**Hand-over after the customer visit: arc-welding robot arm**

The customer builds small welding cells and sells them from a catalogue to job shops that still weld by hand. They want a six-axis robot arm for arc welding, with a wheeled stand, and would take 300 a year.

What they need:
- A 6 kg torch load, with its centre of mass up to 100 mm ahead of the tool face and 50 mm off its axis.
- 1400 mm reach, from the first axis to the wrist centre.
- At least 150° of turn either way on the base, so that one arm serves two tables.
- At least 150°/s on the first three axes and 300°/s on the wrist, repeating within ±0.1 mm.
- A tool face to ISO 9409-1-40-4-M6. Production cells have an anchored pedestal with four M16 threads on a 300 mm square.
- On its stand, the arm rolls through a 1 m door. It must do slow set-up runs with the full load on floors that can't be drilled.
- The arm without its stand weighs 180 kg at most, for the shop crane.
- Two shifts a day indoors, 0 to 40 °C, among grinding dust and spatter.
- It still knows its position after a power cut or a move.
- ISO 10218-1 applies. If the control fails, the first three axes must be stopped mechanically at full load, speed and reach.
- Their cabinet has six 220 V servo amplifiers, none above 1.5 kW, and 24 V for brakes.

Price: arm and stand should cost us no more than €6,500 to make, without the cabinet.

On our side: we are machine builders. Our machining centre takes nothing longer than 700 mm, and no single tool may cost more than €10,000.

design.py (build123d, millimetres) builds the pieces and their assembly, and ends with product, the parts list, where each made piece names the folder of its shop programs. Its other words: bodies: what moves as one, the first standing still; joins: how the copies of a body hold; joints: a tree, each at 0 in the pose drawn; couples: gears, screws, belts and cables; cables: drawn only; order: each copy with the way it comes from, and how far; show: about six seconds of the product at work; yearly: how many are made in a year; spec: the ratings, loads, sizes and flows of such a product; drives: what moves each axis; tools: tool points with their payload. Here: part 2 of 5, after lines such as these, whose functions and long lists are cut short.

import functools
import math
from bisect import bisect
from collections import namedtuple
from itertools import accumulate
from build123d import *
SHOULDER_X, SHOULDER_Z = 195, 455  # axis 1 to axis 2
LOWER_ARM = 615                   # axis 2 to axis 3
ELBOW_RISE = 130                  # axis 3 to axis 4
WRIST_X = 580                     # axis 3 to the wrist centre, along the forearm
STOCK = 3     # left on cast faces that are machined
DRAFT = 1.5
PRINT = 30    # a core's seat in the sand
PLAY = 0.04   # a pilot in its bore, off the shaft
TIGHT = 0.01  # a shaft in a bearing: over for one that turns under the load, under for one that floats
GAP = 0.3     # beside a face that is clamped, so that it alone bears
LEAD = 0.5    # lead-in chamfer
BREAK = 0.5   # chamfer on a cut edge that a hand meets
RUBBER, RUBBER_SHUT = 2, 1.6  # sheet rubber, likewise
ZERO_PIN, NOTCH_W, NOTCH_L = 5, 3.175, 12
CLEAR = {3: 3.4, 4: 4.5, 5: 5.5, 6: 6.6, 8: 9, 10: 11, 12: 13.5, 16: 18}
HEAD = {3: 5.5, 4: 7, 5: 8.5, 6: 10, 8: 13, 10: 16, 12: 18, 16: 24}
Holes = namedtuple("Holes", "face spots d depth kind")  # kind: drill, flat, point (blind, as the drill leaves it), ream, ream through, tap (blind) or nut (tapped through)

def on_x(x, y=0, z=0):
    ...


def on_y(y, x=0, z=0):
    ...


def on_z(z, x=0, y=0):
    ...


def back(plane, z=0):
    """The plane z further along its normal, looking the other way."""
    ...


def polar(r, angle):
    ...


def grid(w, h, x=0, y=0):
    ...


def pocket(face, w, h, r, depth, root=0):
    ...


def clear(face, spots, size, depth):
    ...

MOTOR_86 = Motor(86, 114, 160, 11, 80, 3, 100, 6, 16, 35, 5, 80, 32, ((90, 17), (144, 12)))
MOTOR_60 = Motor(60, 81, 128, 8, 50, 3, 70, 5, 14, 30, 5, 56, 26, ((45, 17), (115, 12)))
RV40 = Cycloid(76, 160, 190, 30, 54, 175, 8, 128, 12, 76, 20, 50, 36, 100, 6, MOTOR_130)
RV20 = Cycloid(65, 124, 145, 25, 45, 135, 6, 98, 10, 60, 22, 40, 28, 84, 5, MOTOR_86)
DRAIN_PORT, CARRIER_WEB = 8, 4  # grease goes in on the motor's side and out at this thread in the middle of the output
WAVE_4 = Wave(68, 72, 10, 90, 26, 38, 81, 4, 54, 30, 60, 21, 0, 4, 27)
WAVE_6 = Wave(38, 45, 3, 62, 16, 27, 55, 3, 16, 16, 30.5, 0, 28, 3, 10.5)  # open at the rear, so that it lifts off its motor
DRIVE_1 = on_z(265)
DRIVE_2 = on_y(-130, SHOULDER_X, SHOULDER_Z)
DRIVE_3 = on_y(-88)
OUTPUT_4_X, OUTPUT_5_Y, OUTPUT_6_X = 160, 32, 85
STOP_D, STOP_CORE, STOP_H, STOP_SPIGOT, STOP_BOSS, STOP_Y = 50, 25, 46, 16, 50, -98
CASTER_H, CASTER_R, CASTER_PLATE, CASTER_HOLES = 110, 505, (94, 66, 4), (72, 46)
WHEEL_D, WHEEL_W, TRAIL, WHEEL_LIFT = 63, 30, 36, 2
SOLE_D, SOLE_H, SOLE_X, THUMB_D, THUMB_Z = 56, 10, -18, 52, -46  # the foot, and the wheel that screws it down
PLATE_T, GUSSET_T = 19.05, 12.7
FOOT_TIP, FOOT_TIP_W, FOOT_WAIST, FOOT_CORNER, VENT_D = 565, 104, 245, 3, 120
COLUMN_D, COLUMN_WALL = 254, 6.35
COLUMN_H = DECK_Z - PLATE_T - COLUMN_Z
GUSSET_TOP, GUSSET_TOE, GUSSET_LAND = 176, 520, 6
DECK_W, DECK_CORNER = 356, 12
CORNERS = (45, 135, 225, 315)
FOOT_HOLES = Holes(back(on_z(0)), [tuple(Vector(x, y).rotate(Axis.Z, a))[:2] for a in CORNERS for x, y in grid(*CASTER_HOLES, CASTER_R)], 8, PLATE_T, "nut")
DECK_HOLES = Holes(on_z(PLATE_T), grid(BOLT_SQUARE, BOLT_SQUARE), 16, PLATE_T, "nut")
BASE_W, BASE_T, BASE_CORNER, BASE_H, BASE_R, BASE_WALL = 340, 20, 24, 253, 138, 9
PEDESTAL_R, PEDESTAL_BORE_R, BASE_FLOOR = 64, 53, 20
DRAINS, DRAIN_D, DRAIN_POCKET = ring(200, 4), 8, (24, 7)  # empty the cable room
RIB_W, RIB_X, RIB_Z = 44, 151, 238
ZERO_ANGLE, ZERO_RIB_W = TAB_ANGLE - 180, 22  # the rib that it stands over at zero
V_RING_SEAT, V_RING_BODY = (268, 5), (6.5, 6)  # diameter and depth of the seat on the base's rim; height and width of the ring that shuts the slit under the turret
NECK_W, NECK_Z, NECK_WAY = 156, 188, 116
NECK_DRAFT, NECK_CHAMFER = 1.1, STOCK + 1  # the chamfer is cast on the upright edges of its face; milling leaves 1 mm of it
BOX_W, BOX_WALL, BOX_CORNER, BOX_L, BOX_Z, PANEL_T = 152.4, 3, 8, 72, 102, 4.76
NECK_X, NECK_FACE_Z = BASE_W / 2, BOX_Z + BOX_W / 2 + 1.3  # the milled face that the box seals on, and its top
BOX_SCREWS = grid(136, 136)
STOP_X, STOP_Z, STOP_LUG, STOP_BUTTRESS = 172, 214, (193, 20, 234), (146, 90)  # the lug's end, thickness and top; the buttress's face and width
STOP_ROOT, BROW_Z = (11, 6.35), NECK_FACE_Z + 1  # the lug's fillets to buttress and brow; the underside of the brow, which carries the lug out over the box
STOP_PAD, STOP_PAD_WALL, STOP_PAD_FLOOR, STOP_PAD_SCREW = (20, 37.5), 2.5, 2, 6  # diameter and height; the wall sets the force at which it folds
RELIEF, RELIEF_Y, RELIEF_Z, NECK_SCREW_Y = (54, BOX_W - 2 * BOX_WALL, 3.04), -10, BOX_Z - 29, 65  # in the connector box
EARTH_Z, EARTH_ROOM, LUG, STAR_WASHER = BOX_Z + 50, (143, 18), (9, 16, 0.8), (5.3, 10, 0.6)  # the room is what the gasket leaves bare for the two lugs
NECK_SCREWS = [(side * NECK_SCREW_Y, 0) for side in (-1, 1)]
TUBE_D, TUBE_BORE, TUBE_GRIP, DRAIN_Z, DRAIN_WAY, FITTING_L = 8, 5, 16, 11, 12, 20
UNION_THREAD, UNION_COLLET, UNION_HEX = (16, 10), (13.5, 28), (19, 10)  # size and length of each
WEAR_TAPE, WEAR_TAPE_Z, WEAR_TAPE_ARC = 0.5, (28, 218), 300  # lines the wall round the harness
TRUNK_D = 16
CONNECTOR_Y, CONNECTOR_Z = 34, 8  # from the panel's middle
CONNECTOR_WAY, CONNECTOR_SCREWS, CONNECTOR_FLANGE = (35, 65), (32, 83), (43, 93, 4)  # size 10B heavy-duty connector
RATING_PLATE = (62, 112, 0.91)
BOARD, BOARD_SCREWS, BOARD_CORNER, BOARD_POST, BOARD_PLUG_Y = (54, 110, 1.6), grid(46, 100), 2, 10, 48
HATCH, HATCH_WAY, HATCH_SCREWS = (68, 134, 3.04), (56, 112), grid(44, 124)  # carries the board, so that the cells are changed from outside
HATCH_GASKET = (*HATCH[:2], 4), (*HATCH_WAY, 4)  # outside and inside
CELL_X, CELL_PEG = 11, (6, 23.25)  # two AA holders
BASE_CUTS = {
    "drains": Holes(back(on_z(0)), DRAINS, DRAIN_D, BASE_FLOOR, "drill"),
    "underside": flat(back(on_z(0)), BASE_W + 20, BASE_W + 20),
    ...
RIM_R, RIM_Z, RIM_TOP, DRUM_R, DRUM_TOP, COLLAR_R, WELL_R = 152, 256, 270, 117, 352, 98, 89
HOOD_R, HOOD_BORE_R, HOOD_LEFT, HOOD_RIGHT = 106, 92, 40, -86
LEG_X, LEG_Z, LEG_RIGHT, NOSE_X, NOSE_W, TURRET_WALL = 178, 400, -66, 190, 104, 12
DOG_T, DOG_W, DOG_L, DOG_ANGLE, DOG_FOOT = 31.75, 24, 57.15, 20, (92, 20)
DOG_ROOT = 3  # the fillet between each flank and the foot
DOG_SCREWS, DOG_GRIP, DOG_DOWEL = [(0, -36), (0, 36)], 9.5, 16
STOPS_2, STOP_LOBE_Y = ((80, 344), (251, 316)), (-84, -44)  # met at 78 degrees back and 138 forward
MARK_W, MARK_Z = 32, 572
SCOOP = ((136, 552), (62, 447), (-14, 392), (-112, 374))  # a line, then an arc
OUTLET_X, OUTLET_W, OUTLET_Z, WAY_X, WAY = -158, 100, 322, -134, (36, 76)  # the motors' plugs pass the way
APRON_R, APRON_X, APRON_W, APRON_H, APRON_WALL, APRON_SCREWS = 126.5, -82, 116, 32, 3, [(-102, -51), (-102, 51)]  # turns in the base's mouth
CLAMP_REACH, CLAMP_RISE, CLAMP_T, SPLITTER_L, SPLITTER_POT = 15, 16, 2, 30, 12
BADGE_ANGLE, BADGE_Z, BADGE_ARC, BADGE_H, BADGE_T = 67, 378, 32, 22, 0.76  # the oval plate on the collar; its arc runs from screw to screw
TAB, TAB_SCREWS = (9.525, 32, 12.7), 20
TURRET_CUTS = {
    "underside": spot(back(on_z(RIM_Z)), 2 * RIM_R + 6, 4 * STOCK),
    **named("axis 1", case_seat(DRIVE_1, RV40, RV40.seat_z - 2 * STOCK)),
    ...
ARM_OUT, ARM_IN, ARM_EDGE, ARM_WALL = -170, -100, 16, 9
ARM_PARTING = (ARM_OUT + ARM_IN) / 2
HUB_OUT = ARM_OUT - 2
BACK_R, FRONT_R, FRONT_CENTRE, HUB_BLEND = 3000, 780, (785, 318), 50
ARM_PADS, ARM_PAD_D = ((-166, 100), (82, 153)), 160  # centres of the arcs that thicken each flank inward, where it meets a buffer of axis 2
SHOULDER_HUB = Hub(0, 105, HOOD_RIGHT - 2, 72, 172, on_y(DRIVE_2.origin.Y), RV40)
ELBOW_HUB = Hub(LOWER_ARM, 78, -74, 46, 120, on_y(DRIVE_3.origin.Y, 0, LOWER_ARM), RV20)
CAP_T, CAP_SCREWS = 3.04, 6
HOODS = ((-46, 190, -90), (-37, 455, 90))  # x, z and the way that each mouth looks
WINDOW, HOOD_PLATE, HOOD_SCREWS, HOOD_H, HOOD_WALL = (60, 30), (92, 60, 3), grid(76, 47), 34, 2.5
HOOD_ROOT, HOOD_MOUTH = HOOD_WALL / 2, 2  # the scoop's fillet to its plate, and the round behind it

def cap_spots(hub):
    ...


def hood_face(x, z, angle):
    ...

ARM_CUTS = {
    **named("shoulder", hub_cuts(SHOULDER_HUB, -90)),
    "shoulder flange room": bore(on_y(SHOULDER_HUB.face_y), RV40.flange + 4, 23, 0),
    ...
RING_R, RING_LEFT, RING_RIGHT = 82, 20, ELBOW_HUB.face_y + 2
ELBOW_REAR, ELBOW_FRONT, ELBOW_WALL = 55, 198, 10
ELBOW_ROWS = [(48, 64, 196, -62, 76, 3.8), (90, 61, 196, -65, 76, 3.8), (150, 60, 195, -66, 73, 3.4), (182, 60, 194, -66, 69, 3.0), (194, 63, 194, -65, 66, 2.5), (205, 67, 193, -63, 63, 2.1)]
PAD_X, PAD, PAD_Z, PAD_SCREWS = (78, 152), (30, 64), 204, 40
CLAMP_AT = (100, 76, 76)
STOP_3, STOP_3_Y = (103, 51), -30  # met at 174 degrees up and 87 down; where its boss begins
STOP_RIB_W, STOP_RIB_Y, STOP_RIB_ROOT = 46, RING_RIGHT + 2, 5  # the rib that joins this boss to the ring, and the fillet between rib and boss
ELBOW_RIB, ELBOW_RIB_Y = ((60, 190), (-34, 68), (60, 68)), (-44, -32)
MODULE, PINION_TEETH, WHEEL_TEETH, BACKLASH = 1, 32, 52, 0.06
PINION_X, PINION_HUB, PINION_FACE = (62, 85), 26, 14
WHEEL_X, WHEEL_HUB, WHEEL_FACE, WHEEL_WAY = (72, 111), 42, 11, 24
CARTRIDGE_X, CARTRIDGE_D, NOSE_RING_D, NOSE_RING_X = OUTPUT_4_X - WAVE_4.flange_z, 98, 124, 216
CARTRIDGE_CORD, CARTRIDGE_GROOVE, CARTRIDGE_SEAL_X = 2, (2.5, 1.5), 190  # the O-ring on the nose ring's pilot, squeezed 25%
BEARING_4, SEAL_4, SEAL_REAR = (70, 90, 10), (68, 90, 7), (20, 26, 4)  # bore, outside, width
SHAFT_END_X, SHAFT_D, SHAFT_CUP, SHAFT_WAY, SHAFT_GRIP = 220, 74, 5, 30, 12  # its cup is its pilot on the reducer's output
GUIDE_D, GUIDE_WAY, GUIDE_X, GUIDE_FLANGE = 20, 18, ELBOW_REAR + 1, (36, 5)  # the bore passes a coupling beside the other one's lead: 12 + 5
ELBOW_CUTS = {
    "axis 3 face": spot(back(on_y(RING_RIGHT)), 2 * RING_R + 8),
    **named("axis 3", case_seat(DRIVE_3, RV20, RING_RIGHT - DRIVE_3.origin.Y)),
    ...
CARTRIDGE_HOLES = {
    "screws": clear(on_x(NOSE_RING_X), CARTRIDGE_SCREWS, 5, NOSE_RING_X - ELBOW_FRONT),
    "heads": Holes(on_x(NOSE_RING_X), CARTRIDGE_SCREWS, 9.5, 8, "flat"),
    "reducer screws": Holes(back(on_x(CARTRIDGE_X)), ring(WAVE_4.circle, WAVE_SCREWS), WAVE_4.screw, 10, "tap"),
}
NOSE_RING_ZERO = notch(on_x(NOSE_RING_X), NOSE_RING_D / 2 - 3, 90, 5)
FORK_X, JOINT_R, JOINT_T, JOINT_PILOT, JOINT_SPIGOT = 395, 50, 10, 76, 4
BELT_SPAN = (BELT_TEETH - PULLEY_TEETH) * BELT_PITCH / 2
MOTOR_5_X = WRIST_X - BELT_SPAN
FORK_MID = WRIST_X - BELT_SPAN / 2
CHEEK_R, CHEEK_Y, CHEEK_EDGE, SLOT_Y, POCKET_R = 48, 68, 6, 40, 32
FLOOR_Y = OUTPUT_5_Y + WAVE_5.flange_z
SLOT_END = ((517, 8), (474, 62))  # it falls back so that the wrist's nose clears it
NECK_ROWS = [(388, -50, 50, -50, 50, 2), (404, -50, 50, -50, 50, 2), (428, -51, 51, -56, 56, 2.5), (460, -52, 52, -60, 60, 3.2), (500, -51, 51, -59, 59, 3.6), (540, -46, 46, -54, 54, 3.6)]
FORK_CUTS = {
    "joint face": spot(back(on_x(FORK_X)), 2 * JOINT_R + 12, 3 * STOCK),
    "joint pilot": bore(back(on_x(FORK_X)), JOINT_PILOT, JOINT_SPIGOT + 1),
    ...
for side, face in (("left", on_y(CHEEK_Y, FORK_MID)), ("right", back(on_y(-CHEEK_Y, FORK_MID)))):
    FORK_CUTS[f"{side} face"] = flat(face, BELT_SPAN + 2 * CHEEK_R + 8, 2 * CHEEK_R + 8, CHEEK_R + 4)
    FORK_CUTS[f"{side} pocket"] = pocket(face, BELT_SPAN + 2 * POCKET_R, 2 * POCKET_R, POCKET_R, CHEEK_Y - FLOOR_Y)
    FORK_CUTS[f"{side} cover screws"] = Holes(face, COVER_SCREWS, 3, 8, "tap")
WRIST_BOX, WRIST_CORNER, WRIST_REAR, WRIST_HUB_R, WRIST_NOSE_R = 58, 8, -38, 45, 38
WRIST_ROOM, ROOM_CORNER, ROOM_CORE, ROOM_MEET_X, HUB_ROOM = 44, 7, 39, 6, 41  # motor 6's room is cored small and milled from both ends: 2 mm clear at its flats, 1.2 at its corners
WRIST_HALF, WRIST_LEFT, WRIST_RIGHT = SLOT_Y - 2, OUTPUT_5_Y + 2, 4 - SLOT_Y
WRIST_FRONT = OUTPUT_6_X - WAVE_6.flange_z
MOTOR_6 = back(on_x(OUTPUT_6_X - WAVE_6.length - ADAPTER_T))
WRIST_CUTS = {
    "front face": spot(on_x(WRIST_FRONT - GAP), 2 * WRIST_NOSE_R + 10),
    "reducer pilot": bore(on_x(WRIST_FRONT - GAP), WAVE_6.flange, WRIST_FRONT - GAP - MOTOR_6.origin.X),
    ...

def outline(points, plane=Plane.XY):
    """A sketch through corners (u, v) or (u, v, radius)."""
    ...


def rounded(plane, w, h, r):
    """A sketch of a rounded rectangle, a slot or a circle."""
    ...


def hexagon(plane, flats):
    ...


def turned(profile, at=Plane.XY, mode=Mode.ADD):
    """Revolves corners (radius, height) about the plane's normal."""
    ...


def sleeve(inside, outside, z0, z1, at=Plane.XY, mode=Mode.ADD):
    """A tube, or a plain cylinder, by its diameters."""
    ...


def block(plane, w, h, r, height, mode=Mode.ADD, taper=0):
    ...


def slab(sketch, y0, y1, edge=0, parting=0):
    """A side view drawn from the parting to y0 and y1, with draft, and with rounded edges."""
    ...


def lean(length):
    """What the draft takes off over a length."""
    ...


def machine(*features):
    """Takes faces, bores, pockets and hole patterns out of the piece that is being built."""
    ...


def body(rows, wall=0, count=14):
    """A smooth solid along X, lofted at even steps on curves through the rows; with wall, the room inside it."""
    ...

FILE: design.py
def between(x0, x1, far=300):
    """All that lies between two end faces, which fall back from the parting y = 0 by the draft."""
    corners = [(x0, 0), (x0 + lean(far), -far), (x1 - lean(far), -far), (x1, 0), (x1 - lean(far), far), (x0 + lean(far), far)]
    return Solid.extrude(outline(corners, on_z(-far)).faces()[0], (0, 0, 2 * far))


def gear(teeth):
    """A sketch of involute teeth, 20 degrees, with one tooth on +x."""
    pitch = MODULE * teeth / 2
    base, tip, root = pitch * math.cos(math.radians(20)), pitch + MODULE, pitch - 1.25 * MODULE
    involute = lambda r: math.degrees(math.sqrt(max(r * r / base ** 2 - 1, 0)) - math.acos(min(base / r, 1)))
    half = lambda r: math.degrees((math.pi * MODULE / 2 - BACKLASH) / 2 / pitch) + involute(pitch) - involute(r)
    with BuildSketch() as sketch:
        with BuildLine():
            for k in range(teeth):
                a, radii = 360 * k / teeth, (root, pitch, tip)
                ThreePointArc(*[polar(r, a - half(r)) for r in radii])
                Line(polar(tip, a - half(tip)), polar(tip, a + half(tip)))
                ThreePointArc(*[polar(r, a + half(r)) for r in radii[::-1]])
                Line(polar(root, a + half(root)), polar(root, a + 360 / teeth - half(root)))
        make_face()
    return sketch.sketch


# ================================================================ castings: the outer body with its stock, the cores, the finished piece
def finished(casting, cores, cuts):
    with BuildPart() as piece:
        add(casting)
        for core in cores:
            add(core, mode=Mode.SUBTRACT)
        machine(*cuts.values())
    return piece.part


def neck(mode=Mode.ADD):
    """The neck behind the connector box, with the seat of the core that forms its face."""
    return block(on_z(-STOCK, NECK_X - 20), 2 * (PRINT + 22), NECK_W + 8, 10, NECK_Z + STOCK, mode, NECK_DRAFT)


def neck_side(z):
    """Half the neck's width at a height."""
    return NECK_W / 2 + 4 - (z + STOCK) * math.tan(math.radians(NECK_DRAFT))


def brow(mode=Mode.ADD):
    """The shelf under the stop lug, as wide as its buttress."""
    return block(on_z(BROW_Z, STOP_LUG[0] - 35), 70, STOP_BUTTRESS[1] + 2, 10, NECK_Z + STOCK - BROW_Z, mode, 1.1)


@functools.cache
def base_casting():
    top, foot = BASE_H, BASE_T + 2
    with BuildPart() as casting:
        block(on_z(-STOCK, -STOCK / 2), BASE_W + STOCK, BASE_W, BASE_CORNER, foot + STOCK, taper=DRAFT)
        fillet(casting.edges().group_by(Axis.Z)[-1], 2)
        turned([(0, foot - 1), (BASE_R + 11, foot - 1), (BASE_R + 11, foot), (BASE_R + 4.4, foot, 5), (BASE_R, top), (0, top)])
        block(on_z(foot - 1, 18 - RIB_X), 36, RIB_W + 9, 9, RIB_Z - foot + 1, taper=1.1)
        block(on_z(foot - 1).rotated((0, 0, ZERO_ANGLE)).shift_origin((*polar(RIB_X - 13, ZERO_ANGLE), foot - 1)), 36, ZERO_RIB_W + 9, 9, RIB_Z - foot + 1, taper=1.1)
        neck()
        block(on_z(foot - 1, RIB_X - 39, -NECK_W / 2 - 4), 30, 18, 4, NECK_Z - foot - 1, taper=1.1)  # fills the gap between the neck and that rib
        (end, thick, lug_top), (face, width) = STOP_LUG, STOP_BUTTRESS
        brow()
        block(on_z(NECK_Z, end - 28.5), 56, thick + 2 * STOCK, 2, lug_top - NECK_Z, taper=1.1)
        block(on_z(NECK_Z - 1, face - 15), 30, width, 8, lug_top - NECK_Z + 1, taper=1.1)
        turned([(0, top - 1), (PEDESTAL_R + 0.4, top - 1), (PEDESTAL_R, DRIVE_1.origin.Z + STOCK), (0, DRIVE_1.origin.Z + STOCK)])
    return casting.part


ROOM_TOP = BASE_H + PRINT + 20


def room_wall(z):
    """The wall of the base's cable room, which leans in with the drum."""
    return BASE_R - BASE_WALL + 4 - 5 * (z - BASE_FLOOR) / (ROOM_TOP - BASE_FLOOR)


@functools.cache
def base_cores():
    inside, top, roof = BASE_R - BASE_WALL, ROOM_TOP, DRIVE_1.origin.Z - RV40.grip - 2
    with BuildPart() as cable_room:
        neck()
        split(bisect_by=on_x(NECK_X + STOCK))
        x, leg = NECK_X + STOCK + 1, NECK_CHAMFER + 1
        for side in (-1, 1):
            loft([outline([(x - leg, side * neck_side(z)), (x, side * neck_side(z)), (x, side * (neck_side(z) - leg))], on_z(z)) for z in (BASE_T + 2, NECK_Z)])
        brow(Mode.SUBTRACT)
        turned([(PEDESTAL_R + 3, BASE_FLOOR, 6), (room_wall(BASE_FLOOR), BASE_FLOOR, 6), (room_wall(top), top), (0, top), (0, DRIVE_1.origin.Z + STOCK - 0.5), (PEDESTAL_R - 0.5, DRIVE_1.origin.Z + STOCK - 0.5)])
        block(on_x(PEDESTAL_R + 30, 0, BOX_Z), NECK_WAY, NECK_WAY, 14, NECK_X + PRINT / 2 - PEDESTAL_R - 30)
    with BuildPart() as pedestal_room:
        turned([(0, -PRINT), (inside - 2, -PRINT), (inside, -STOCK), (PEDESTAL_BORE_R + 3, -STOCK), (PEDESTAL_BORE_R, roof, 2), (0, roof)])
        for x, y in DRAINS:
            turned([(0, -STOCK), (DRAIN_POCKET[0] / 2, -STOCK), (DRAIN_POCKET[0] / 2 - 1, DRAIN_POCKET[1], 2), (0, DRAIN_POCKET[1])], on_z(0, x, y))
    return cable_room.part, pedestal_room.part


def make_base():
    return finished(base_casting(), base_cores(), BASE_CUTS)


def scoop(shift, y):
    """The side view of what is scooped out of the collar."""
    a, b, c, d = [(x + shift * 0.6, z - shift) for x, z in SCOOP]
    with BuildLine(Plane.XZ.offset(-y)) as edge:
        Line(a, b)
        ThreePointArc(b, c, d)
        Polyline(d, (d[0], MARK_Z + 40), (a[0], MARK_Z + 40), a)
    return edge.wire()


def stop_boss(x, z, y):
    """The boss for a buffer, from y out to the stock on its face."""
    out = STOP_Y - STOCK
    return turned([(0, out), (STOP_BOSS / 2, out), (STOP_BOSS / 2 + lean(y - out), y), (0, y)], on_y(0, x, z))


def stop_lobe(spare=0):
    """From the side: what joins the front buffer's boss to the hood."""
    at = Vector(*STOPS_2[1])
    out = (at - Vector(SHOULDER_X, SHOULDER_Z)).normalized()
    side, r = out.rotate(Axis.Z, 90), STOP_BOSS / 2 + 4 + spare
    corners = [(at - out * 62 + side * (r + 10), ()), (at + out * r + side * r, (r - 2,)), (at + out * r - side * r, (r - 2,)), (at - out * 62 - side * (r + 10), ())]
    return outline([(v.X, v.Y, *radius) for v, radius in corners], Plane.XZ)


@functools.cache
def turret_casting(lobe=True):
    under = RIM_Z - 1
    with BuildPart() as casting:
        turned([(0, under - 8), (RIM_R, under), (RIM_R, RIM_TOP + 1, 3), (DRUM_R + 2, RIM_TOP + 4, 5), (DRUM_R, DRUM_TOP - 6, 20), (COLLAR_R, DRUM_TOP + 4, 8), (COLLAR_R, SCOOP[0][1]), (0, SCOOP[0][1])])
        hood = on_y(0, SHOULDER_X, SHOULDER_Z)
        turned([(0, HOOD_RIGHT - STOCK), (HOOD_R - lean(STOCK - HOOD_RIGHT), HOOD_RIGHT - STOCK), (HOOD_R, 0), (HOOD_R - lean(HOOD_LEFT), HOOD_LEFT, 5), (0, HOOD_LEFT)], hood)
        leg = [(40, RIM_TOP - 4), (LEG_X, RIM_TOP - 4), (LEG_X, 335, 30), (SHOULDER_X + 30, 385), (SHOULDER_X, LEG_Z), (40, LEG_Z)]
        add(slab(outline(leg, Plane.XZ), LEG_RIGHT, HOOD_LEFT - 0.5, 10))
        add(slab(outline([(60, LEG_Z - 14), (SHOULDER_X - 60, LEG_Z - 14), (SHOULDER_X - 60, 520), (60, 520)], Plane.XZ), 0.5 - HOOD_LEFT, HOOD_LEFT - 0.5))
        nose = [(RIM_R - 30, RIM_Z - STOCK - 0.5), (NOSE_X, RIM_Z - STOCK - 0.5, 3), (NOSE_X, RIM_TOP + 3, 3), (LEG_X + 1, RIM_TOP + 17, 6), (RIM_R - 30, RIM_TOP + 17)]
        add(slab(outline(nose, Plane.XZ), -NOSE_W / 2, NOSE_W / 2))
        stop_boss(*STOPS_2[0], -50)
        if lobe:
            add(slab(stop_lobe(), STOP_LOBE_Y[0], 2))
            stop_boss(*STOPS_2[1], STOP_LOBE_Y[1] - 2)
        outlet = [(OUTLET_X, RIM_Z + 3, 7), (-COLLAR_R + 10, RIM_Z + 3), (-COLLAR_R + 10, OUTLET_Z + STOCK), (OUTLET_X, OUTLET_Z + STOCK, 7)]
        add(slab(outline(outlet, Plane.XZ), -OUTLET_W / 2, OUTLET_W / 2, 4))
        mark = [(SHOULDER_X + s * MARK_W / 2, z) for s, z in ((-1, MARK_Z - 22), (1, MARK_Z - 22), (1, MARK_Z + STOCK), (-1, MARK_Z + STOCK))]
        add(slab(outline(mark, Plane.XZ), HOOD_RIGHT + 6, 14))
        for side in (-1, 1):
            add(Solid.make_loft([scoop(0, 0), scoop(4, side * (DRUM_R + 10))], ruled=True), mode=Mode.SUBTRACT)
    return casting.part


def drive_core(rv):
    """The corners of the room for a cycloidal reducer, from its flange seat to the motor's."""
    seat, floor, face = rv.seat_z - STOCK, rv.length + 3, rv.motor_z + STOCK
    return [(rv.pilot / 2 - STOCK, seat), (rv.pilot / 2 - STOCK, floor), (rv.motor.pilot / 2 - STOCK, floor), (rv.motor.pilot / 2 - STOCK, face)]


@functools.cache
def turret_cores():
    z0, y0 = DRIVE_1.origin.Z, DRIVE_2.origin.Y
    room_r, face = DRUM_R - TURRET_WALL, RV40.motor_z + STOCK
    with BuildPart() as axis_1:
        top, bottom = SCOOP[0][1] + 10 - z0, RIM_Z - PRINT - 10 - z0
        turned([(0, bottom - 5), (room_r, bottom), (room_r, RV40.seat_z - STOCK), *drive_core(RV40), (WELL_R, face, 2), (WELL_R, top), (0, top + 5)], DRIVE_1)
        way = [(-room_r + 20, RIM_Z - 20), (-BASE_R + 10, RIM_Z - 20), (-BASE_R + 10, RIM_Z + 2), (OUTLET_X + 8, OUTLET_Z - 26), (OUTLET_X + 8, OUTLET_Z - 10), (-room_r + 20, OUTLET_Z - 10)]
        add(slab(outline(way, Plane.XZ), -OUTLET_W / 2 + 10, OUTLET_W / 2 - 10))
        front, ledge = LEG_X - TURRET_WALL, z0 + RV40.seat_z - STOCK
        leg = [(room_r - 20, RIM_TOP + 8), (front, RIM_TOP + 8, 8), (front, 352, 8), (136, 368), (112, LEG_Z - TURRET_WALL), (room_r - 4, LEG_Z - TURRET_WALL, 3), (room_r - 4, ledge), (room_r - 20, ledge)]
        add(slab(outline(leg, Plane.XZ), LEG_RIGHT + TURRET_WALL, HOOD_LEFT - TURRET_WALL))
    with BuildPart() as axis_2:
        mouth, left, r = HOOD_RIGHT - STOCK - PRINT - y0, HOOD_LEFT + PRINT - y0, RV40.flange / 2 - 1
        turned([(0, mouth), (r - 1.5, mouth), (r, RV40.seat_z - STOCK), *drive_core(RV40), (HOOD_BORE_R, face, 3), (HOOD_BORE_R, HOOD_LEFT - y0), (HOOD_BORE_R - 1, left), (0, left)], DRIVE_2)
    with BuildPart() as beside_lobe:
        add(slab(stop_lobe(12), STOP_LOBE_Y[1], 12))
        add(turret_casting(False), mode=Mode.SUBTRACT)
    return axis_1.part, axis_2.part, beside_lobe.part


def make_turret():
    return finished(turret_casting(), turret_cores(), TURRET_CUTS)


def arm_outline(inset=0):
    """The lower arm from the side: a long arc along its back, a hollow one along its front."""
    low, high = SHOULDER_HUB.r - 2, ELBOW_HUB.r - 2
    z = (LOWER_ARM ** 2 + (BACK_R - low) ** 2 - (BACK_R - high) ** 2) / (2 * LOWER_ARM)
    centre = Vector(math.sqrt((BACK_R - low) ** 2 - z * z), z)
    touch = [centre + (Vector(0, h) - centre).normalized() * (BACK_R - inset) for h in (0, LOWER_ARM)]
    with BuildSketch(Plane.XZ.offset(-ARM_PARTING)) as sketch:
        with BuildLine():
            RadiusArc(*touch, BACK_R - inset)
            Polyline(touch[1], (high - 20, LOWER_ARM), (low - 20, 0), touch[0])
        make_face()
        with Locations(FRONT_CENTRE):
            Circle(FRONT_R + inset, mode=Mode.SUBTRACT)
        if not inset:
            Circle(low)
            with Locations((0, LOWER_ARM)):
                Circle(high)
            fillet([v for v in sketch.vertices() if v.X > 0 and 0 < v.Y < LOWER_ARM and abs(math.dist((v.X, v.Y), FRONT_CENTRE) - FRONT_R) < 0.01], HUB_BLEND)
    return sketch.sketch


@functools.cache
def arm_casting():
    with BuildPart() as casting:
        add(slab(arm_outline(), ARM_OUT, ARM_IN, ARM_EDGE, ARM_PARTING))
        for hub in (SHOULDER_HUB, ELBOW_HUB):
            out, inner, axis = HUB_OUT - STOCK, hub.face_y + STOCK, on_y(0, 0, hub.z)
            turned([(0, out), (hub.r - lean(ARM_PARTING - out), out, ARM_EDGE + 1), (hub.r, ARM_PARTING), (hub.r - lean(inner - ARM_PARTING), inner), (0, inner)], axis)
    return casting.part


@functools.cache
def arm_cores():
    with BuildPart() as room:
        add(slab(arm_outline(ARM_WALL), ARM_OUT + ARM_WALL, ARM_IN - ARM_WALL, 0, ARM_PARTING))
        for hub in (SHOULDER_HUB, ELBOW_HUB):
            sleeve(0, 2 * hub.r + 2 * ARM_WALL, HUB_OUT, 0, on_y(0, 0, hub.z), Mode.SUBTRACT)
        for x, z in ARM_PADS:
            sleeve(0, ARM_PAD_D, HUB_OUT, 0, on_y(0, x, z), Mode.SUBTRACT)
        fillet(room.edges().filter_by(lambda e: abs(e.center().Y - ARM_PARTING) > 20), ARM_EDGE - ARM_WALL)
        for hood in HOODS:
            block(hood_face(*hood).offset(-ARM_WALL - 2), *WINDOW, 12, ARM_WALL + PRINT, taper=DRAFT)
    cores = [room.part]
    for hub in (SHOULDER_HUB, ELBOW_HUB):
        rv, seat = hub.rv, hub.drive.origin.Y
        out, inner, floor, cup = HUB_OUT - PRINT, hub.face_y + PRINT, seat - rv.grip - 2, rv.pilot / 2 - 1
        with BuildPart() as hub_room:
            turned([(0, out), (hub.pocket_r - 1, out), (hub.pocket_r, HUB_OUT - STOCK), (hub.pocket_r, floor, 3), (rv.spigot / 2 - STOCK, floor), (rv.spigot / 2 - STOCK, seat + STOCK), (cup, seat + STOCK), (cup, hub.face_y + STOCK), (cup - 1, inner), (0, inner)], on_y(0, 0, hub.z))
        cores.append(hub_room.part)
    return tuple(cores)


def make_lower_arm():
    return finished(arm_casting(), arm_cores(), ARM_CUTS)


def ribbed_boss():
    """The boss for axis 3's buffer, on its rib."""
    at = Vector(*STOP_3)
    side = at.normalized().rotate(Axis.Z, 90) * STOP_RIB_W / 2
    with BuildPart() as boss:
        add(slab(outline([(v.X, v.Y) for v in (side, -side, at - side, at + side)], Plane.XZ), STOP_RIB_Y, 2))
        stop_boss(*STOP_3, 0)
        fillet(boss.edges().filter_by(GeomType.CIRCLE).filter_by_position(Axis.Y, STOP_RIB_Y - 1, STOP_RIB_Y + 1), STOP_RIB_ROOT)
    return boss.part


@functools.cache
def elbow_casting(cored=True):
    with BuildPart() as casting:
        add(body(ELBOW_ROWS))
        add(between(ELBOW_REAR - STOCK, ELBOW_FRONT + STOCK), mode=Mode.INTERSECT)
        right = RING_RIGHT - STOCK
        turned([(0, right), (RING_R - lean(-right), right), (RING_R, 0), (RING_R - lean(RING_LEFT), RING_LEFT, 5), (0, RING_LEFT)], on_y(0))
        web = [(-10, 0), (RING_R - 4, -6), (RING_R + 8, 50, 30), (RING_R + 50, 72), (RING_R + 50, RING_R - 2), (-10, RING_R - 2)]
        add(slab(outline(web, Plane.XZ), -56, RING_LEFT - 0.5))
        if cored:  # these stand on the right only; a core fills the room beside each
            add(slab(outline(ELBOW_RIB, Plane.XZ), ELBOW_RIB_Y[0], 2))
            add(ribbed_boss())
        for x in PAD_X:  # carry the wire feeder
            pad = [(x + s * PAD[0] / 2, z) for s, z in ((-1, PAD_Z - 22), (1, PAD_Z - 22), (1, PAD_Z + STOCK), (-1, PAD_Z + STOCK))]
            add(slab(outline(pad, Plane.XZ), -PAD[1] / 2, PAD[1] / 2, 4))
        turned([(0, 40), (11, 40), (9, CLAMP_AT[1]), (0, CLAMP_AT[1])], on_y(0, CLAMP_AT[0], CLAMP_AT[2]))
    return casting.part

@functools.cache
def elbow_cores():
    (x0, z0), (x1, z1), _ = ELBOW_RIB
    with BuildPart() as beside_rib:
        add(slab(outline([(x0, z0 + 4), (x0 - 10, z0 + 4), (x1 - 10, z1 - 4), (x0, z1 - 4)], Plane.XZ), ELBOW_RIB_Y[1], 12))
        add(elbow_casting(False), mode=Mode.SUBTRACT)
    with BuildPart() as gear_room:
        add(body(ELBOW_ROWS, ELBOW_WALL))
        add(between(ELBOW_REAR + ELBOW_WALL + 1, ELBOW_FRONT - 2 * ELBOW_WALL), mode=Mode.INTERSECT)
        add(beside_rib.part)
        front, rear, r = ELBOW_FRONT + PRINT, ELBOW_REAR - PRINT, CARTRIDGE_D / 2 - STOCK
        turned([(0, rear - 1), (9, rear), (9, PAD_X[0]), (r, PAD_X[0]), (r, front), (0, front + 3)], on_x(0, 0, ELBOW_RISE))
    with BuildPart() as axis_3:
        y0, r = DRIVE_3.origin.Y, RV20.flange / 2 - 1
        mouth, left, hole = RING_RIGHT - STOCK - PRINT - y0, RING_LEFT + PRINT - y0, MOTOR_86.pilot / 2 - STOCK
        turned([(0, mouth), (r - 1.5, mouth), (r, RV20.seat_z - STOCK), *drive_core(RV20), (hole, RING_LEFT - y0), (hole - 1, left), (0, left)], DRIVE_3)
    with BuildPart() as beside_boss:
        x, z = STOP_3
        add(slab(outline([(x - 34, z - 44), (x + 34, z - 44), (x + 34, z + 24), (x - 34, z + 24)], Plane.XZ), STOP_3_Y, 12))
        add(elbow_casting(False), mode=Mode.SUBTRACT)
    return gear_room.part, axis_3.part, beside_boss.part


def make_elbow_housing():
    return finished(elbow_casting(), elbow_cores(), ELBOW_CUTS)


@functools.cache
def fork_casting():
    with BuildPart() as casting:
        add(body(NECK_ROWS))
        add(between(FORK_X - STOCK, WRIST_X), mode=Mode.INTERSECT)
        add(slab(rounded(Plane.XZ.shift_origin((FORK_MID, 0, 0)), BELT_SPAN + 2 * CHEEK_R + 3, 2 * CHEEK_R + 3, CHEEK_R + 1.5), -CHEEK_Y - 2, CHEEK_Y + 2, CHEEK_EDGE + 2))
        for face in (on_y(CHEEK_Y + 2, FORK_MID), back(on_y(-CHEEK_Y - 2, FORK_MID))):
            block(back(face), BELT_SPAN + 2 * POCKET_R - 4, 2 * POCKET_R - 4, POCKET_R - 2, CHEEK_Y - FLOOR_Y, Mode.SUBTRACT, 3)
    return casting.part


@functools.cache
def fork_cores():
    (x0, z0), (x1, z1) = SLOT_END
    with BuildPart() as slot:
        far, high = WRIST_X + CHEEK_R + PRINT, z1 + 12
        add(slab(outline([(x0, z0, 6), (x1, z1), (x1, high), (far, high), (far, -high), (x1, -high), (x1, -z1), (x0, -z0, 6)], Plane.XZ), -SLOT_Y, SLOT_Y))
    with BuildPart() as motor_room:
        rear, r = FORK_X - PRINT, JOINT_PILOT / 2 - STOCK
        block(on_x(FORK_X + 32), 2 * SLOT_Y - 8, 2 * SLOT_Y - 12, 16, MOTOR_5_X + 24 - FORK_X - 32)
        fillet(motor_room.faces().filter_by(Axis.X).edges(), 5)
        add(slab(outline([(MOTOR_5_X, -28), (x1 + 12, -28, 5), (x0 - 9, 0, 8), (x1 + 12, 28, 5), (MOTOR_5_X, 28)], Plane.XZ), 8 - SLOT_Y, SLOT_Y - 8))
        turned([(0, rear - 2), (r, rear), (r, MOTOR_5_X), (0, MOTOR_5_X)], on_x(0))
    return slot.part, motor_room.part


def make_fork():
    return finished(fork_casting(), fork_cores(), FORK_CUTS)


@functools.cache
def wrist_casting():
    half, rear, front = WRIST_BOX / 2 + 0.8, WRIST_REAR - STOCK, WRIST_FRONT + STOCK
    with BuildPart() as casting:
        corners = [(0, half), (half, half - 0.8, WRIST_CORNER), (half, 0.8 - half, WRIST_CORNER), (0, -half), (-half, 0.8 - half, WRIST_CORNER), (-half, half - 0.8, WRIST_CORNER)]
        extrude(outline(corners, on_x(rear - 2)), 50 - rear, dir=(1, 0, 0))
        turned([(0, 10), (WRIST_NOSE_R - 2, 10), (WRIST_NOSE_R, 46), (WRIST_NOSE_R, front + 2), (0, front + 2)], on_x(0))
        side = WRIST_HUB_R - lean(WRIST_HALF)
        turned([(0, -WRIST_HALF), (side, -WRIST_HALF, 2), (WRIST_HUB_R, 0), (side, WRIST_HALF, 2), (0, WRIST_HALF)], on_y(0))
        add(between(rear, front), mode=Mode.INTERSECT)
    return casting.part


@functools.cache
def wrist_cores():
    with BuildPart() as motor_room:
        half, hub, r = ROOM_CORE / 2, HUB_ROOM / 2, WAVE_6.flange / 2 - 2
        corners = [(0, half + 0.6), (half, half, 6), (half, -half, 6), (0, -half - 0.6), (-half, -half, 6), (-half, half, 6)]
        extrude(outline(corners, on_x(WRIST_REAR - PRINT)), WRIST_FRONT - WRIST_REAR + PRINT, dir=(1, 0, 0))
        sleeve(0, 2 * r, MOTOR_6.origin.X + 2, WRIST_FRONT + PRINT, on_x(0))
        turned([(0, -hub), (WRIST_HUB_R - 11, -hub, 4), (WRIST_HUB_R - 10, 0), (WRIST_HUB_R - 11, hub, 4), (0, hub)], on_y(0))
        add(between(WRIST_REAR - PRINT + 1, WRIST_FRONT + PRINT - 1), mode=Mode.INTERSECT)
    return (motor_room.part,)


def make_wrist_housing():
    return finished(wrist_casting(), wrist_cores(), WRIST_CUTS)


# ================================================================ stand
def make_stand_foot():
    with BuildPart() as foot:
        with BuildSketch() as star:
            with BuildLine():
                for a in CORNERS:
                    left, right, onward = [Vector(FOOT_TIP, s * FOOT_TIP_W / 2).rotate(Axis.Z, b) for s, b in ((-1, a), (1, a), (-1, a + 90))]
                    Line(left, right)
                    ThreePointArc(right, polar(FOOT_WAIST, a + 45), onward)
            make_face()
            fillet(star.vertices(), FOOT_CORNER)
            Circle(VENT_D / 2, mode=Mode.SUBTRACT)
        extrude(amount=PLATE_T)
        chamfer(foot.edges().filter_by(Plane.XY), BREAK)
        machine(FOOT_HOLES)
        chamfer(foot.edges(Select.LAST).group_by(Axis.Z)[-1], BREAK)
    return foot.part


def make_stand_column():
    with BuildPart() as column:
        sleeve(COLUMN_D - 2 * COLUMN_WALL, COLUMN_D, 0, COLUMN_H)
    return column.part


def make_stand_gusset():
    root = COLUMN_D / 2
    with BuildPart() as gusset:
        extrude(outline([(root, 0), (GUSSET_TOE, 0), (GUSSET_TOE, GUSSET_LAND), (GUSSET_TOP, COLUMN_H), (root, COLUMN_H)]), GUSSET_T)
        chamfer(gusset.edges().sort_by(SortBy.LENGTH)[-2:], BREAK)  # the slope; the other edges are welded
    return gusset.part


def make_stand_deck():
    with BuildPart() as deck:
        block(Plane.XY, DECK_W, DECK_W, DECK_CORNER, PLATE_T)
        chamfer(deck.edges().filter_by(Plane.XY), BREAK)
        Hole(VENT_D / 2)
        machine(DECK_HOLES)
    return deck.part


def make_caster_plate():
    with BuildPart() as plate:
        block(back(Plane.XY), *CASTER_PLATE[:2], 6, CASTER_PLATE[2])
        sleeve(0, 54, -15, -CASTER_PLATE[2])
        machine(clear(Plane.XY, grid(*CASTER_HOLES), 8, CASTER_PLATE[2]))
    return plate.part


AXLE = on_y(0, TRAIL, WHEEL_D / 2 + WHEEL_LIFT - CASTER_H)
SOLE = on_z(-CASTER_H, SOLE_X)
SPINDLE_D, THUMB_H, SHOULDER_H = 16, 14, 27


def make_caster_fork():
    half, floor, rear = WHEEL_W / 2 + 1, SOLE_H + 4 - CASTER_H, SOLE_X - SOLE_D / 2 - 4
    with BuildPart() as fork:
        side = [(rear, -SHOULDER_H, 8), (rear, floor, 10), (TRAIL + 22, floor, 20), (TRAIL + 22, -56, 30), (36, -SHOULDER_H, 10)]
        extrude(outline(side, Plane.XZ), SOLE_D / 2 + 8, both=True)
        fillet(fork.faces().filter_by(Axis.Y).edges(), 6)
        sleeve(0, 66, -SHOULDER_H, -15)
        sleeve(0, WHEEL_D + 6, -half, half, AXLE, Mode.SUBTRACT)
        sleeve(0, 10, -half, half, AXLE)
        block(on_y(-50, SOLE_X, THUMB_Z), 38, THUMB_H + 8, 3, 100, Mode.SUBTRACT)
        sleeve(0, THUMB_D + 2, THUMB_Z - THUMB_H / 2, THUMB_Z + THUMB_H / 2, on_z(0, SOLE_X), Mode.SUBTRACT)
        sleeve(0, SPINDLE_D + 0.1, 0, CASTER_H + THUMB_Z, SOLE, Mode.SUBTRACT)
    return fork.part


def make_caster_wheel():
    r, half = WHEEL_D / 2, WHEEL_W / 2
    with BuildPart() as wheel:
        turned([(5.05, -half), (r, -half, 5), (r, half, 5), (5.05, half)])
    return wheel.part


def make_caster_foot():
    top = CASTER_H + THUMB_Z + THUMB_H / 2
    with BuildPart() as foot:
        turned([(0, 0), (SOLE_D / 2, 0, 2), (SOLE_D / 2, SOLE_H, 3), (SPINDLE_D / 2, SOLE_H), (SPINDLE_D / 2, top), (0, top)])
    return foot.part


def make_caster_thumb_wheel():
    with BuildPart() as wheel:
        with BuildSketch(on_z(-THUMB_H / 2)):
            Circle(THUMB_D / 2)
            Circle(SPINDLE_D / 2, mode=Mode.SUBTRACT)
            with PolarLocations(THUMB_D / 2 + 1, 12):
                Circle(4, mode=Mode.SUBTRACT)
        extrude(amount=THUMB_H)
    return wheel.part


# ================================================================ connector box
def make_box_wall():
    with BuildPart() as wall:
        block(on_x(0), BOX_W, BOX_W, BOX_CORNER, BOX_L)
        block(on_x(0), BOX_W - 2 * BOX_WALL, BOX_W - 2 * BOX_WALL, BOX_CORNER - BOX_WALL, BOX_L, Mode.SUBTRACT)
        machine(*BOX_CUTS.values())
    return wall.part


HATCH_FACE = on_y(BOX_W / 2, BOX_L / 2)
BOX_CUTS = {"window": pocket(HATCH_FACE, *HATCH_WAY, 4, BOX_WALL), "screws": Holes(HATCH_FACE, HATCH_SCREWS, 4, BOX_WALL, "nut")}
HATCH_POSTS = Holes(on_z(HATCH[2]), BOARD_SCREWS, 4.2, HATCH[2], "drill")
PANEL_HOLES = Holes(on_z(PANEL_T), [p for s in (-1, 1) for p in grid(*CONNECTOR_SCREWS, s * CONNECTOR_Y, CONNECTOR_Z)], 4, PANEL_T, "nut")


def make_box_panel():
    with BuildPart() as panel:
        with BuildSketch():
            RectangleRounded(BOX_W, BOX_W, BOX_CORNER)
            with Locations((-CONNECTOR_Y, CONNECTOR_Z), (CONNECTOR_Y, CONNECTOR_Z)):
                RectangleRounded(*CONNECTOR_WAY, 2, mode=Mode.SUBTRACT)
            with Locations(BOX_SCREWS):
                Circle(CLEAR[5] / 2, mode=Mode.SUBTRACT)
        extrude(amount=PANEL_T)
        machine(PANEL_HOLES)
    return panel.part


def make_battery_hatch():
    with BuildPart() as hatch:
        block(Plane.XY, *HATCH[:2], 4, HATCH[2])
        machine(clear(on_z(HATCH[2]), HATCH_SCREWS, 4, HATCH[2]), HATCH_POSTS)
    return hatch.part


def make_hatch_gasket():
    return gasket(*HATCH_GASKET, HATCH_SCREWS, 4)


BOX_GASKET_SCREWS = [*BOX_SCREWS, *[(y, RELIEF_Z - BOX_Z) for y, _ in NECK_SCREWS]]


def box_gasket_way():
    """The corners of its opening: the neck's way, and a bay for each earth lug."""
    way, bay, low = NECK_WAY / 2 + 1, EARTH_ROOM[0] / 2, EARTH_Z - BOX_Z - EARTH_ROOM[1] / 2
    right = [(way, -way, 8), (way, low, 2), (bay, low, 3), (bay, low + EARTH_ROOM[1], 3)]
    return right + [(-y, z, r) for y, z, r in right[::-1]]


def make_box_gasket():  # one at each end of the box
    with BuildPart() as rubber:
        block(Plane.XY, BOX_W, BOX_W, BOX_CORNER, RUBBER)
        extrude(outline(box_gasket_way()), RUBBER, mode=Mode.SUBTRACT)
        machine(clear(on_z(RUBBER), BOX_GASKET_SCREWS, 5, RUBBER))
    return rubber.part


def make_relief_plate():  # welded across the box, which it holds on the base while the panel is off
    with BuildPart() as plate:
        with BuildSketch():
            Rectangle(*RELIEF[:2])
            with Locations((0, RELIEF_Y)):
                RectangleRounded(*WAY, 12, mode=Mode.SUBTRACT)
            with Locations((0, -NECK_SCREW_Y), (0, NECK_SCREW_Y)):
                Circle(CLEAR[5] / 2, mode=Mode.SUBTRACT)
        extrude(amount=RELIEF[2])
    return plate.part


def make_earth_lug():
    d, length, t = LUG
    with BuildPart() as lug:
        sleeve(0, d, 0, t)
        block(on_z(0, 0, -6), 4, 10, 0.5, t)
        sleeve(0, 4.4, -length, -8, on_y(0, 0, 2.3))
        machine(Holes(on_z(t), [(0, 0)], 5.3, t, "drill"))
    return lug.part


def make_rating_plate():
    with BuildPart() as plate:
        block(Plane.XY, *RATING_PLATE[:2], 3, RATING_PLATE[2])
    return plate.part


def make_battery_board():
    with BuildPart() as board:
        block(Plane.XY, *BOARD[:2], BOARD_CORNER, BOARD[2])
        machine(Holes(on_z(BOARD[2]), BOARD_SCREWS, 3.2, BOARD[2], "drill"))
        machine(Holes(on_z(BOARD[2]), [(x + s * CELL_PEG[0], s * CELL_PEG[1]) for x in (-CELL_X, CELL_X) for s in (-1, 1)], 2.65, BOARD[2], "drill"))
    return board.part


def make_standoff():
    with BuildPart() as post:
        sleeve(3, 4.2, 0, BOARD_POST)
    return post.part


INSERT_DEPTH = 14


def make_socket_gasket():
    with BuildPart() as rubber:
        block(Plane.XY, *CONNECTOR_FLANGE, RUBBER)
        block(Plane.XY, *CONNECTOR_WAY, 2, RUBBER, Mode.SUBTRACT)
        machine(clear(on_z(RUBBER), grid(*CONNECTOR_SCREWS), 4, RUBBER))
    return rubber.part


def make_base_socket():
    with BuildPart() as socket:
        block(Plane.XY, *CONNECTOR_FLANGE, 4)
        block(on_z(4), 43, 73, 5, 25)
        block(back(Plane.XY), 34, 58, 2, INSERT_DEPTH)
        machine(clear(on_z(4), grid(*CONNECTOR_SCREWS), 4, 4))
    return socket.part


def make_base_plug():
    with BuildPart() as hood:
        block(on_z(29), 43, 73, 5, 56, taper=3)
        fillet(hood.edges().group_by(Axis.Z)[-1], 2)
        extrude(hexagon(on_z(85), 30), 7)
        turned([(8, 92), (14, 92), (14, 110, 5), (8, 110)])
    return hood.part


def make_latch():
    """One of a socket's two levers, shut. Its pins aren't drawn"""
    with BuildPart() as lever:
        extrude(outline([(10, 10, 3), (20, 10, 3), (43, 36, 3), (43, 52, 3), (30, 52, 3), (10, 20)], on_x(0)), 24, both=True)
        block(Plane.XY, 43, 80, 1, 60, Mode.SUBTRACT)
    return lever.part


def make_wear_tape():
    z0, z1 = WEAR_TAPE_Z
    section_ = [(room_wall(z0) - WEAR_TAPE, z0), (room_wall(z0), z0), (room_wall(z1), z1), (room_wall(z1) - WEAR_TAPE, z1)]
    with BuildPart() as tape:
        revolve(outline(section_, Plane.XZ), Axis.Z, WEAR_TAPE_ARC)
    return tape.part


def make_drain_fitting():
    """A straight push-in fitting for the drain tube"""
    with BuildPart() as fitting:
        extrude(hexagon(Plane.XY, 13), 6)
        sleeve(0, DRAIN_PORT, -8, 0)
        sleeve(0, 12, 6, FITTING_L)
        sleeve(0, TUBE_BORE, -8, FITTING_L, mode=Mode.SUBTRACT)
        sleeve(0, TUBE_D, FITTING_L - TUBE_GRIP, FITTING_L, mode=Mode.SUBTRACT)
    return fitting.part


def make_drain_union():
    """Its collet looks into the base and takes the tube; its head has a thread for the plug"""
    (collet, length), (flats, head) = UNION_COLLET, UNION_HEX
    with BuildPart() as union:
        extrude(hexagon(Plane.XY, flats), head)
        sleeve(0, UNION_THREAD[0], -UNION_THREAD[1], 0)
        sleeve(0, collet, -length, 0)
        sleeve(0, TUBE_BORE, -length, head, mode=Mode.SUBTRACT)
        sleeve(0, TUBE_D, -length, TUBE_GRIP - length, mode=Mode.SUBTRACT)
        sleeve(0, DRAIN_PORT, 0, head, mode=Mode.SUBTRACT)
    return union.part


def make_v_ring():
    """It is drawn as stretched on its seat, by 8%, with its lip bent against the turret"""
    (height, width), r, tip = V_RING_BODY, V_RING_SEAT[0] / 2 - 0.05, RIM_Z - BASE_H + V_RING_SEAT[1] + GAP
    with BuildPart() as seal:
        turned([(r, 0), (r + height - 2.5, 0), (r + height, width - 2), (r + 2, width - 1), (r + height, tip - 1), (r + height - 0.5, tip), (r, width)])
    return seal.part


def make_stop_pad():
    """A crush cup. Its floor lies on the lug at z = 0, and the dog meets its rim"""
    d, height = STOP_PAD
    with BuildPart() as pad:
        sleeve(CLEAR[STOP_PAD_SCREW], d, 0, height)
        sleeve(0, d - 2 * STOP_PAD_WALL, STOP_PAD_FLOOR, height, mode=Mode.SUBTRACT)
    return pad.part


# ================================================================ small pieces of turret and lower arm
TAB_HOLES = Holes(on_z(TAB[2]), [(0, -TAB_SCREWS / 2), (0, TAB_SCREWS / 2)], 4, TAB[2], "nut")
TAB_PIN_WAY = clear(on_z(TAB[2]), [(0, 0)], ZERO_PIN, TAB[2])


def make_zero_tab():
    with BuildPart() as tab:
        Box(*TAB, align=(Align.CENTER, Align.CENTER, Align.MIN))
        machine(TAB_HOLES, TAB_PIN_WAY)
    return tab.part


DOG_HOLES = {
    "screws": clear(Plane.XY, DOG_SCREWS, 10, DOG_FOOT[1]),
    "heads": Holes(back(on_z(-DOG_FOOT[1])), DOG_SCREWS, HEAD[10] + 1, DOG_FOOT[1] - DOG_GRIP, "flat"),
    "dowel": Holes(Plane.XY, [(0, 0)], DOG_DOWEL, DOG_DOWEL + 0.5, "ream"),
}


def make_stop_dog():
    """Its seat is z = 0, and x points away from axis 1."""
    flare = DOG_T / 2 * math.tan(math.radians(DOG_ANGLE))
    with BuildPart() as dog:
        Box(DOG_T, *DOG_FOOT, align=(Align.CENTER, Align.CENTER, Align.MAX))
        extrude(outline([(x * DOG_T / 2, y * (DOG_W / 2 + x * flare)) for x, y in grid(2, 2)]), DOG_L, dir=(0, 0, -1))
        fillet(dog.edges().filter_by(Plane.XY).group_by(Axis.Z)[1].sort_by_distance((0, 0, -DOG_FOOT[1]))[:2], DOG_ROOT)
        machine(*DOG_HOLES.values())
    return dog.part


def apron_outline(inset, width):
    with BuildSketch() as sketch:
        Circle(APRON_R - inset)
        with Locations((APRON_X - inset, 0)):
            Rectangle(APRON_R, width, align=(Align.MAX, Align.CENTER), mode=Mode.INTERSECT)
        fillet(sketch.vertices(), 8)
    return sketch.sketch


def make_cable_apron():  # carries the harness round with the turret, clear of the base's lip
    with BuildPart() as apron:
        extrude(apron_outline(0, APRON_W), APRON_H, dir=(0, 0, -1))
        extrude(apron_outline(APRON_WALL, APRON_W - 30), APRON_H, dir=(0, 0, -1), mode=Mode.SUBTRACT)
        fillet(apron.edges().filter_by(Plane.XY).filter_by(lambda e: e.center().Z < -1), 1.2)
        machine(clear(Plane.XY, APRON_SCREWS, 5, APRON_H))
    return apron.part


BADGE_ENDS = [Plane((*polar(COLLAR_R + BADGE_T + 1, side * BADGE_ARC / 2), 0), (0, 0, 1), (*polar(1, side * BADGE_ARC / 2), 0)) for side in (-1, 1)]


def make_turret_plate():
    """It lies round the z axis, with its middle on +x."""
    with BuildPart() as plate:
        revolve(rounded(Plane((*polar(COLLAR_R, -BADGE_ARC / 2), 0), (0, 0, 1), (*polar(1, 90 - BADGE_ARC / 2), 0)), BADGE_H, 10, 0.1), Axis.Z, BADGE_ARC)
        for end in BADGE_ENDS:
            sleeve(CLEAR[3], BADGE_H, -5, 0, end)
            sleeve(0, CLEAR[3], -5, 0, end, Mode.SUBTRACT)
        sleeve(2 * COLLAR_R, 2 * (COLLAR_R + BADGE_T), -BADGE_H, BADGE_H, mode=Mode.INTERSECT)
    return plate.part


def make_grommet(wall, cables):
    """A flange over the wall, a lip under it, and a web that grips each cable. Its slits aren't drawn"""
    w, h = WAY
    with BuildPart() as grommet:
        block(Plane.XY, w + 5, h + 5, 14, 2)
        block(back(Plane.XY), w + 0.4, h + 0.4, 12.2, wall)
        block(back(on_z(-wall, 0.6)), w + 1.6, h + 2.8, 12, 2)
        block(on_z(4 - wall), w - 3, h - 3, 10.5, wall, Mode.SUBTRACT)
        for d, x, y in cables:
            sleeve(0, d, -wall - 2, 2, on_z(0, x, y), Mode.SUBTRACT)
    return grommet.part


def make_clamp():
    """Its screw is at the origin; the cable runs along Y. It is drawn shut, without its slit and rubber lining"""
    axis = on_y(0, -CLAMP_REACH, CLAMP_RISE)
    with BuildPart() as clamp:
        block(on_z(0, -6), 24, 14, 3, CLAMP_T)
        block(on_z(0, -CLAMP_REACH + 3), 8, 14, 1, CLAMP_RISE - 6)
        sleeve(0, TRUNK_D + 3.4, -7, 7, axis)
        sleeve(0, TRUNK_D, -7, 7, axis, Mode.SUBTRACT)
        machine(clear(on_z(CLAMP_T), [(0, 0)], 5, CLAMP_T))
    return clamp.part


def make_splitter():
    """Potted from the jacket to the tails."""
    with BuildPart() as splitter:
        r = TRUNK_D / 2 + 0.02
        turned([(0, -SPLITTER_POT), (r, -SPLITTER_POT), (r, 8), (r + 3.2, SPLITTER_POT - 1), (r + 3.2, SPLITTER_L), (r + 2.2, SPLITTER_L), (r + 2.2, SPLITTER_POT), (0, SPLITTER_POT)])
    return splitter.part


def hub_cap(hub):
    with BuildPart() as cap:
        with BuildSketch():
            Circle(hub.cap_d / 2)
            with Locations(cap_spots(hub)):
                Circle(CLEAR[4] / 2, mode=Mode.SUBTRACT)
            with Locations((CLAMP_REACH, 0)):
                Circle(CLEAR[5] / 2, mode=Mode.SUBTRACT)
        extrude(amount=CAP_T)
    return cap.part


def make_shoulder_cap():
    return hub_cap(SHOULDER_HUB)


def make_elbow_cap():
    return hub_cap(ELBOW_HUB)


def hood_scoop(wall):
    """The hood's scoop, or with a wall the tunnel in it, which runs out at its mouth."""
    mouth, half, top = HOOD_PLATE[0] / 2 + 2 * wall, WINDOW[1] / 2 + HOOD_WALL + 1 - wall, HOOD_H - wall
    with BuildPart() as scoop_:
        extrude(outline([(-40 + 1.5 * wall, 0), (mouth, 0), (mouth - 3, top), (-4 + 0.4 * wall, top, 40 - wall)], Plane.XZ), half + 1, both=True)
        extrude(outline([(-half, 0), (half, 0), (half - lean(HOOD_H + 1), HOOD_H + 1), (lean(HOOD_H + 1) - half, HOOD_H + 1)], on_x(0)), HOOD_PLATE[0], both=True, mode=Mode.INTERSECT)
        fillet(scoop_.edges().filter_by(lambda e: abs(e.center().Y) > half - 2 and e.center().Z > 1 and e.center().X < mouth - 5), 8 - wall)
    return scoop_.part


def hood_outside():
    length, width, t = HOOD_PLATE
    with BuildPart() as hood:
        block(Plane.XY, length + 2, width, 8, t, taper=DRAFT)
        add(hood_scoop(0))
        fillet(hood.edges(Select.NEW).filter_by(lambda e: e.center().X < length / 2 - 5), HOOD_ROOT)
        machine(clear(on_z(t), HOOD_SCREWS, 4, t))
    return hood.part


def make_cable_hood():
    with BuildPart() as hood:
        add(hood_outside())
        add(hood_scoop(HOOD_WALL), mode=Mode.SUBTRACT)
        underside = hood.faces().sort_by(Axis.Z)[0].outer_wire()
        fillet(underside.edges().filter_by(lambda e: abs(e.center().Y) < WINDOW[1] / 2 + 2 and e.center().X > -HOOD_PLATE[0] / 2), HOOD_MOUTH)
    return hood.part


# ================================================================ axis 4
def key_top(m, play=0.0):
    return m.shaft / 2 + 0.4 * m.key + 10 * play


def keyway(m, z0, z1, at=Plane.XY, play=0.0, mode=Mode.ADD):
    """A motor shaft's key, or its way in a hub; it lies toward +x."""
    top = key_top(m, play)
    return extrude(outline([(0, -m.key / 2 - play), (top, -m.key / 2 - play), (top, m.key / 2 + play), (0, m.key / 2 + play)], at.offset(z0)), z1 - z0, dir=at.z_dir, mode=mode)


PINION_L, WHEEL_L = PINION_X[1] - PINION_X[0], WHEEL_X[1] - WHEEL_X[0]
WHEEL_SEAT = WHEEL_X[1] - (OUTPUT_4_X - WAVE_4.shaft_z)
PINION_HOLES = [Holes(on_y(PINION_HUB / 2, 0, 4.5), [(0, 0)], 4, (PINION_HUB - MOTOR_60.shaft) / 2 + 1, "nut")]
WHEEL_HOLES = [Holes(face, [(0, 0)], 4, (WHEEL_HUB - WAVE_4.shaft) / 2 + 1, "nut") for face in (on_x(WHEEL_HUB / 2, 0, WHEEL_L - WHEEL_SEAT / 2), on_y(WHEEL_HUB / 2, 0, WHEEL_L - WHEEL_SEAT / 2))]


def make_pinion():
    r = MOTOR_60.shaft / 2 + 0.01
    with BuildPart() as pinion:
        extrude(Pos(0, 0, PINION_L - PINION_FACE) * gear(PINION_TEETH), PINION_FACE)
        sleeve(0, PINION_HUB, 0, PINION_L)
        turned([(0, 0), (r + LEAD, 0), (r, LEAD), (r, PINION_L), (0, PINION_L)], mode=Mode.SUBTRACT)
        keyway(MOTOR_60, 0, PINION_L, play=0.02, mode=Mode.SUBTRACT)
        machine(*PINION_HOLES)
    return pinion.part


def make_wheel():
    r, seat = WAVE_4.shaft / 2 + 0.01, WHEEL_L - WHEEL_SEAT
    with BuildPart() as wheel:
        extrude(gear(WHEEL_TEETH), WHEEL_FACE)
        sleeve(0, WHEEL_HUB, 0, WHEEL_L)
        turned([(0, 0), (WHEEL_WAY / 2, 0), (WHEEL_WAY / 2, seat), (r, seat), (r, WHEEL_L - LEAD), (r + LEAD, WHEEL_L), (0, WHEEL_L)], mode=Mode.SUBTRACT)
        machine(*WHEEL_HOLES)
    return wheel.part


SEAL_4_X = NOSE_RING_X - 1 - SEAL_4[2]
BEARING_4_X = SEAL_4_X - BEARING_4[2]


def cartridge_profile():
    """Outside from rear to front, then inside from front to rear. The bearing's outer ring floats; reducer 4 locates the forearm."""
    r, nose, way, seat = (CARTRIDGE_D - PLAY) / 2, NOSE_RING_D / 2, WAVE_4.nose / 2 + 0.01, (BEARING_4[1] + TIGHT) / 2
    room, floor = SHAFT_D / 2 + 1.5, BEARING_4_X - 1
    outside = [(r - 2, CARTRIDGE_X), (r - 1, CARTRIDGE_X + 1), (r - 1, ELBOW_FRONT - 20), (r, ELBOW_FRONT - 16), (r, ELBOW_FRONT), (nose, ELBOW_FRONT), (nose, NOSE_RING_X - 1), (nose - 1, NOSE_RING_X)]
    inside = [(seat + LEAD, NOSE_RING_X), (seat, NOSE_RING_X - 1), (seat, floor), (room, floor), (room, CARTRIDGE_X + 19), (way, CARTRIDGE_X + 16), (way, CARTRIDGE_X + LEAD), (way + LEAD, CARTRIDGE_X)]
    return outside, inside


CARTRIDGE_GROOVE_D = CARTRIDGE_D - 2 * CARTRIDGE_GROOVE[1]

def make_nose_ring():
    with BuildPart() as cartridge:
        turned(sum(cartridge_profile(), []), on_x(0))
        sleeve(CARTRIDGE_GROOVE_D, CARTRIDGE_D, -CARTRIDGE_GROOVE[0] / 2, CARTRIDGE_GROOVE[0] / 2, on_x(CARTRIDGE_SEAL_X), Mode.SUBTRACT)
        machine(*CARTRIDGE_HOLES.values(), NOSE_RING_ZERO)
    return cartridge.part


def shaft_profile():
    """The bearing passes clear over the seal's track, and stops on a shoulder."""
    body_, seat, track, rear = SHAFT_D / 2, (BEARING_4[0] + TIGHT) / 2, SEAL_4[0] / 2, OUTPUT_4_X - SHAFT_CUP
    way, cup, recess, floor = SHAFT_WAY / 2, (WAVE_4.output - PLAY / 2) / 2, GUIDE_FLANGE[0] / 2, OUTPUT_4_X + GAP + GUIDE_FLANGE[1]
    outside = [(body_ - LEAD, rear), (body_, rear + LEAD), (body_, BEARING_4_X), (seat, BEARING_4_X), (seat, SEAL_4_X), (track, SEAL_4_X + 1.5), (track, SHAFT_END_X - 1), (track - 1, SHAFT_END_X)]
    inside = [(way + 1, SHAFT_END_X), (way, SHAFT_END_X - 1), (way, floor), (recess, floor), (recess, OUTPUT_4_X + LEAD), (recess + LEAD, OUTPUT_4_X), (cup, OUTPUT_4_X), (cup, rear + LEAD), (cup + LEAD, rear)]
    return outside, inside
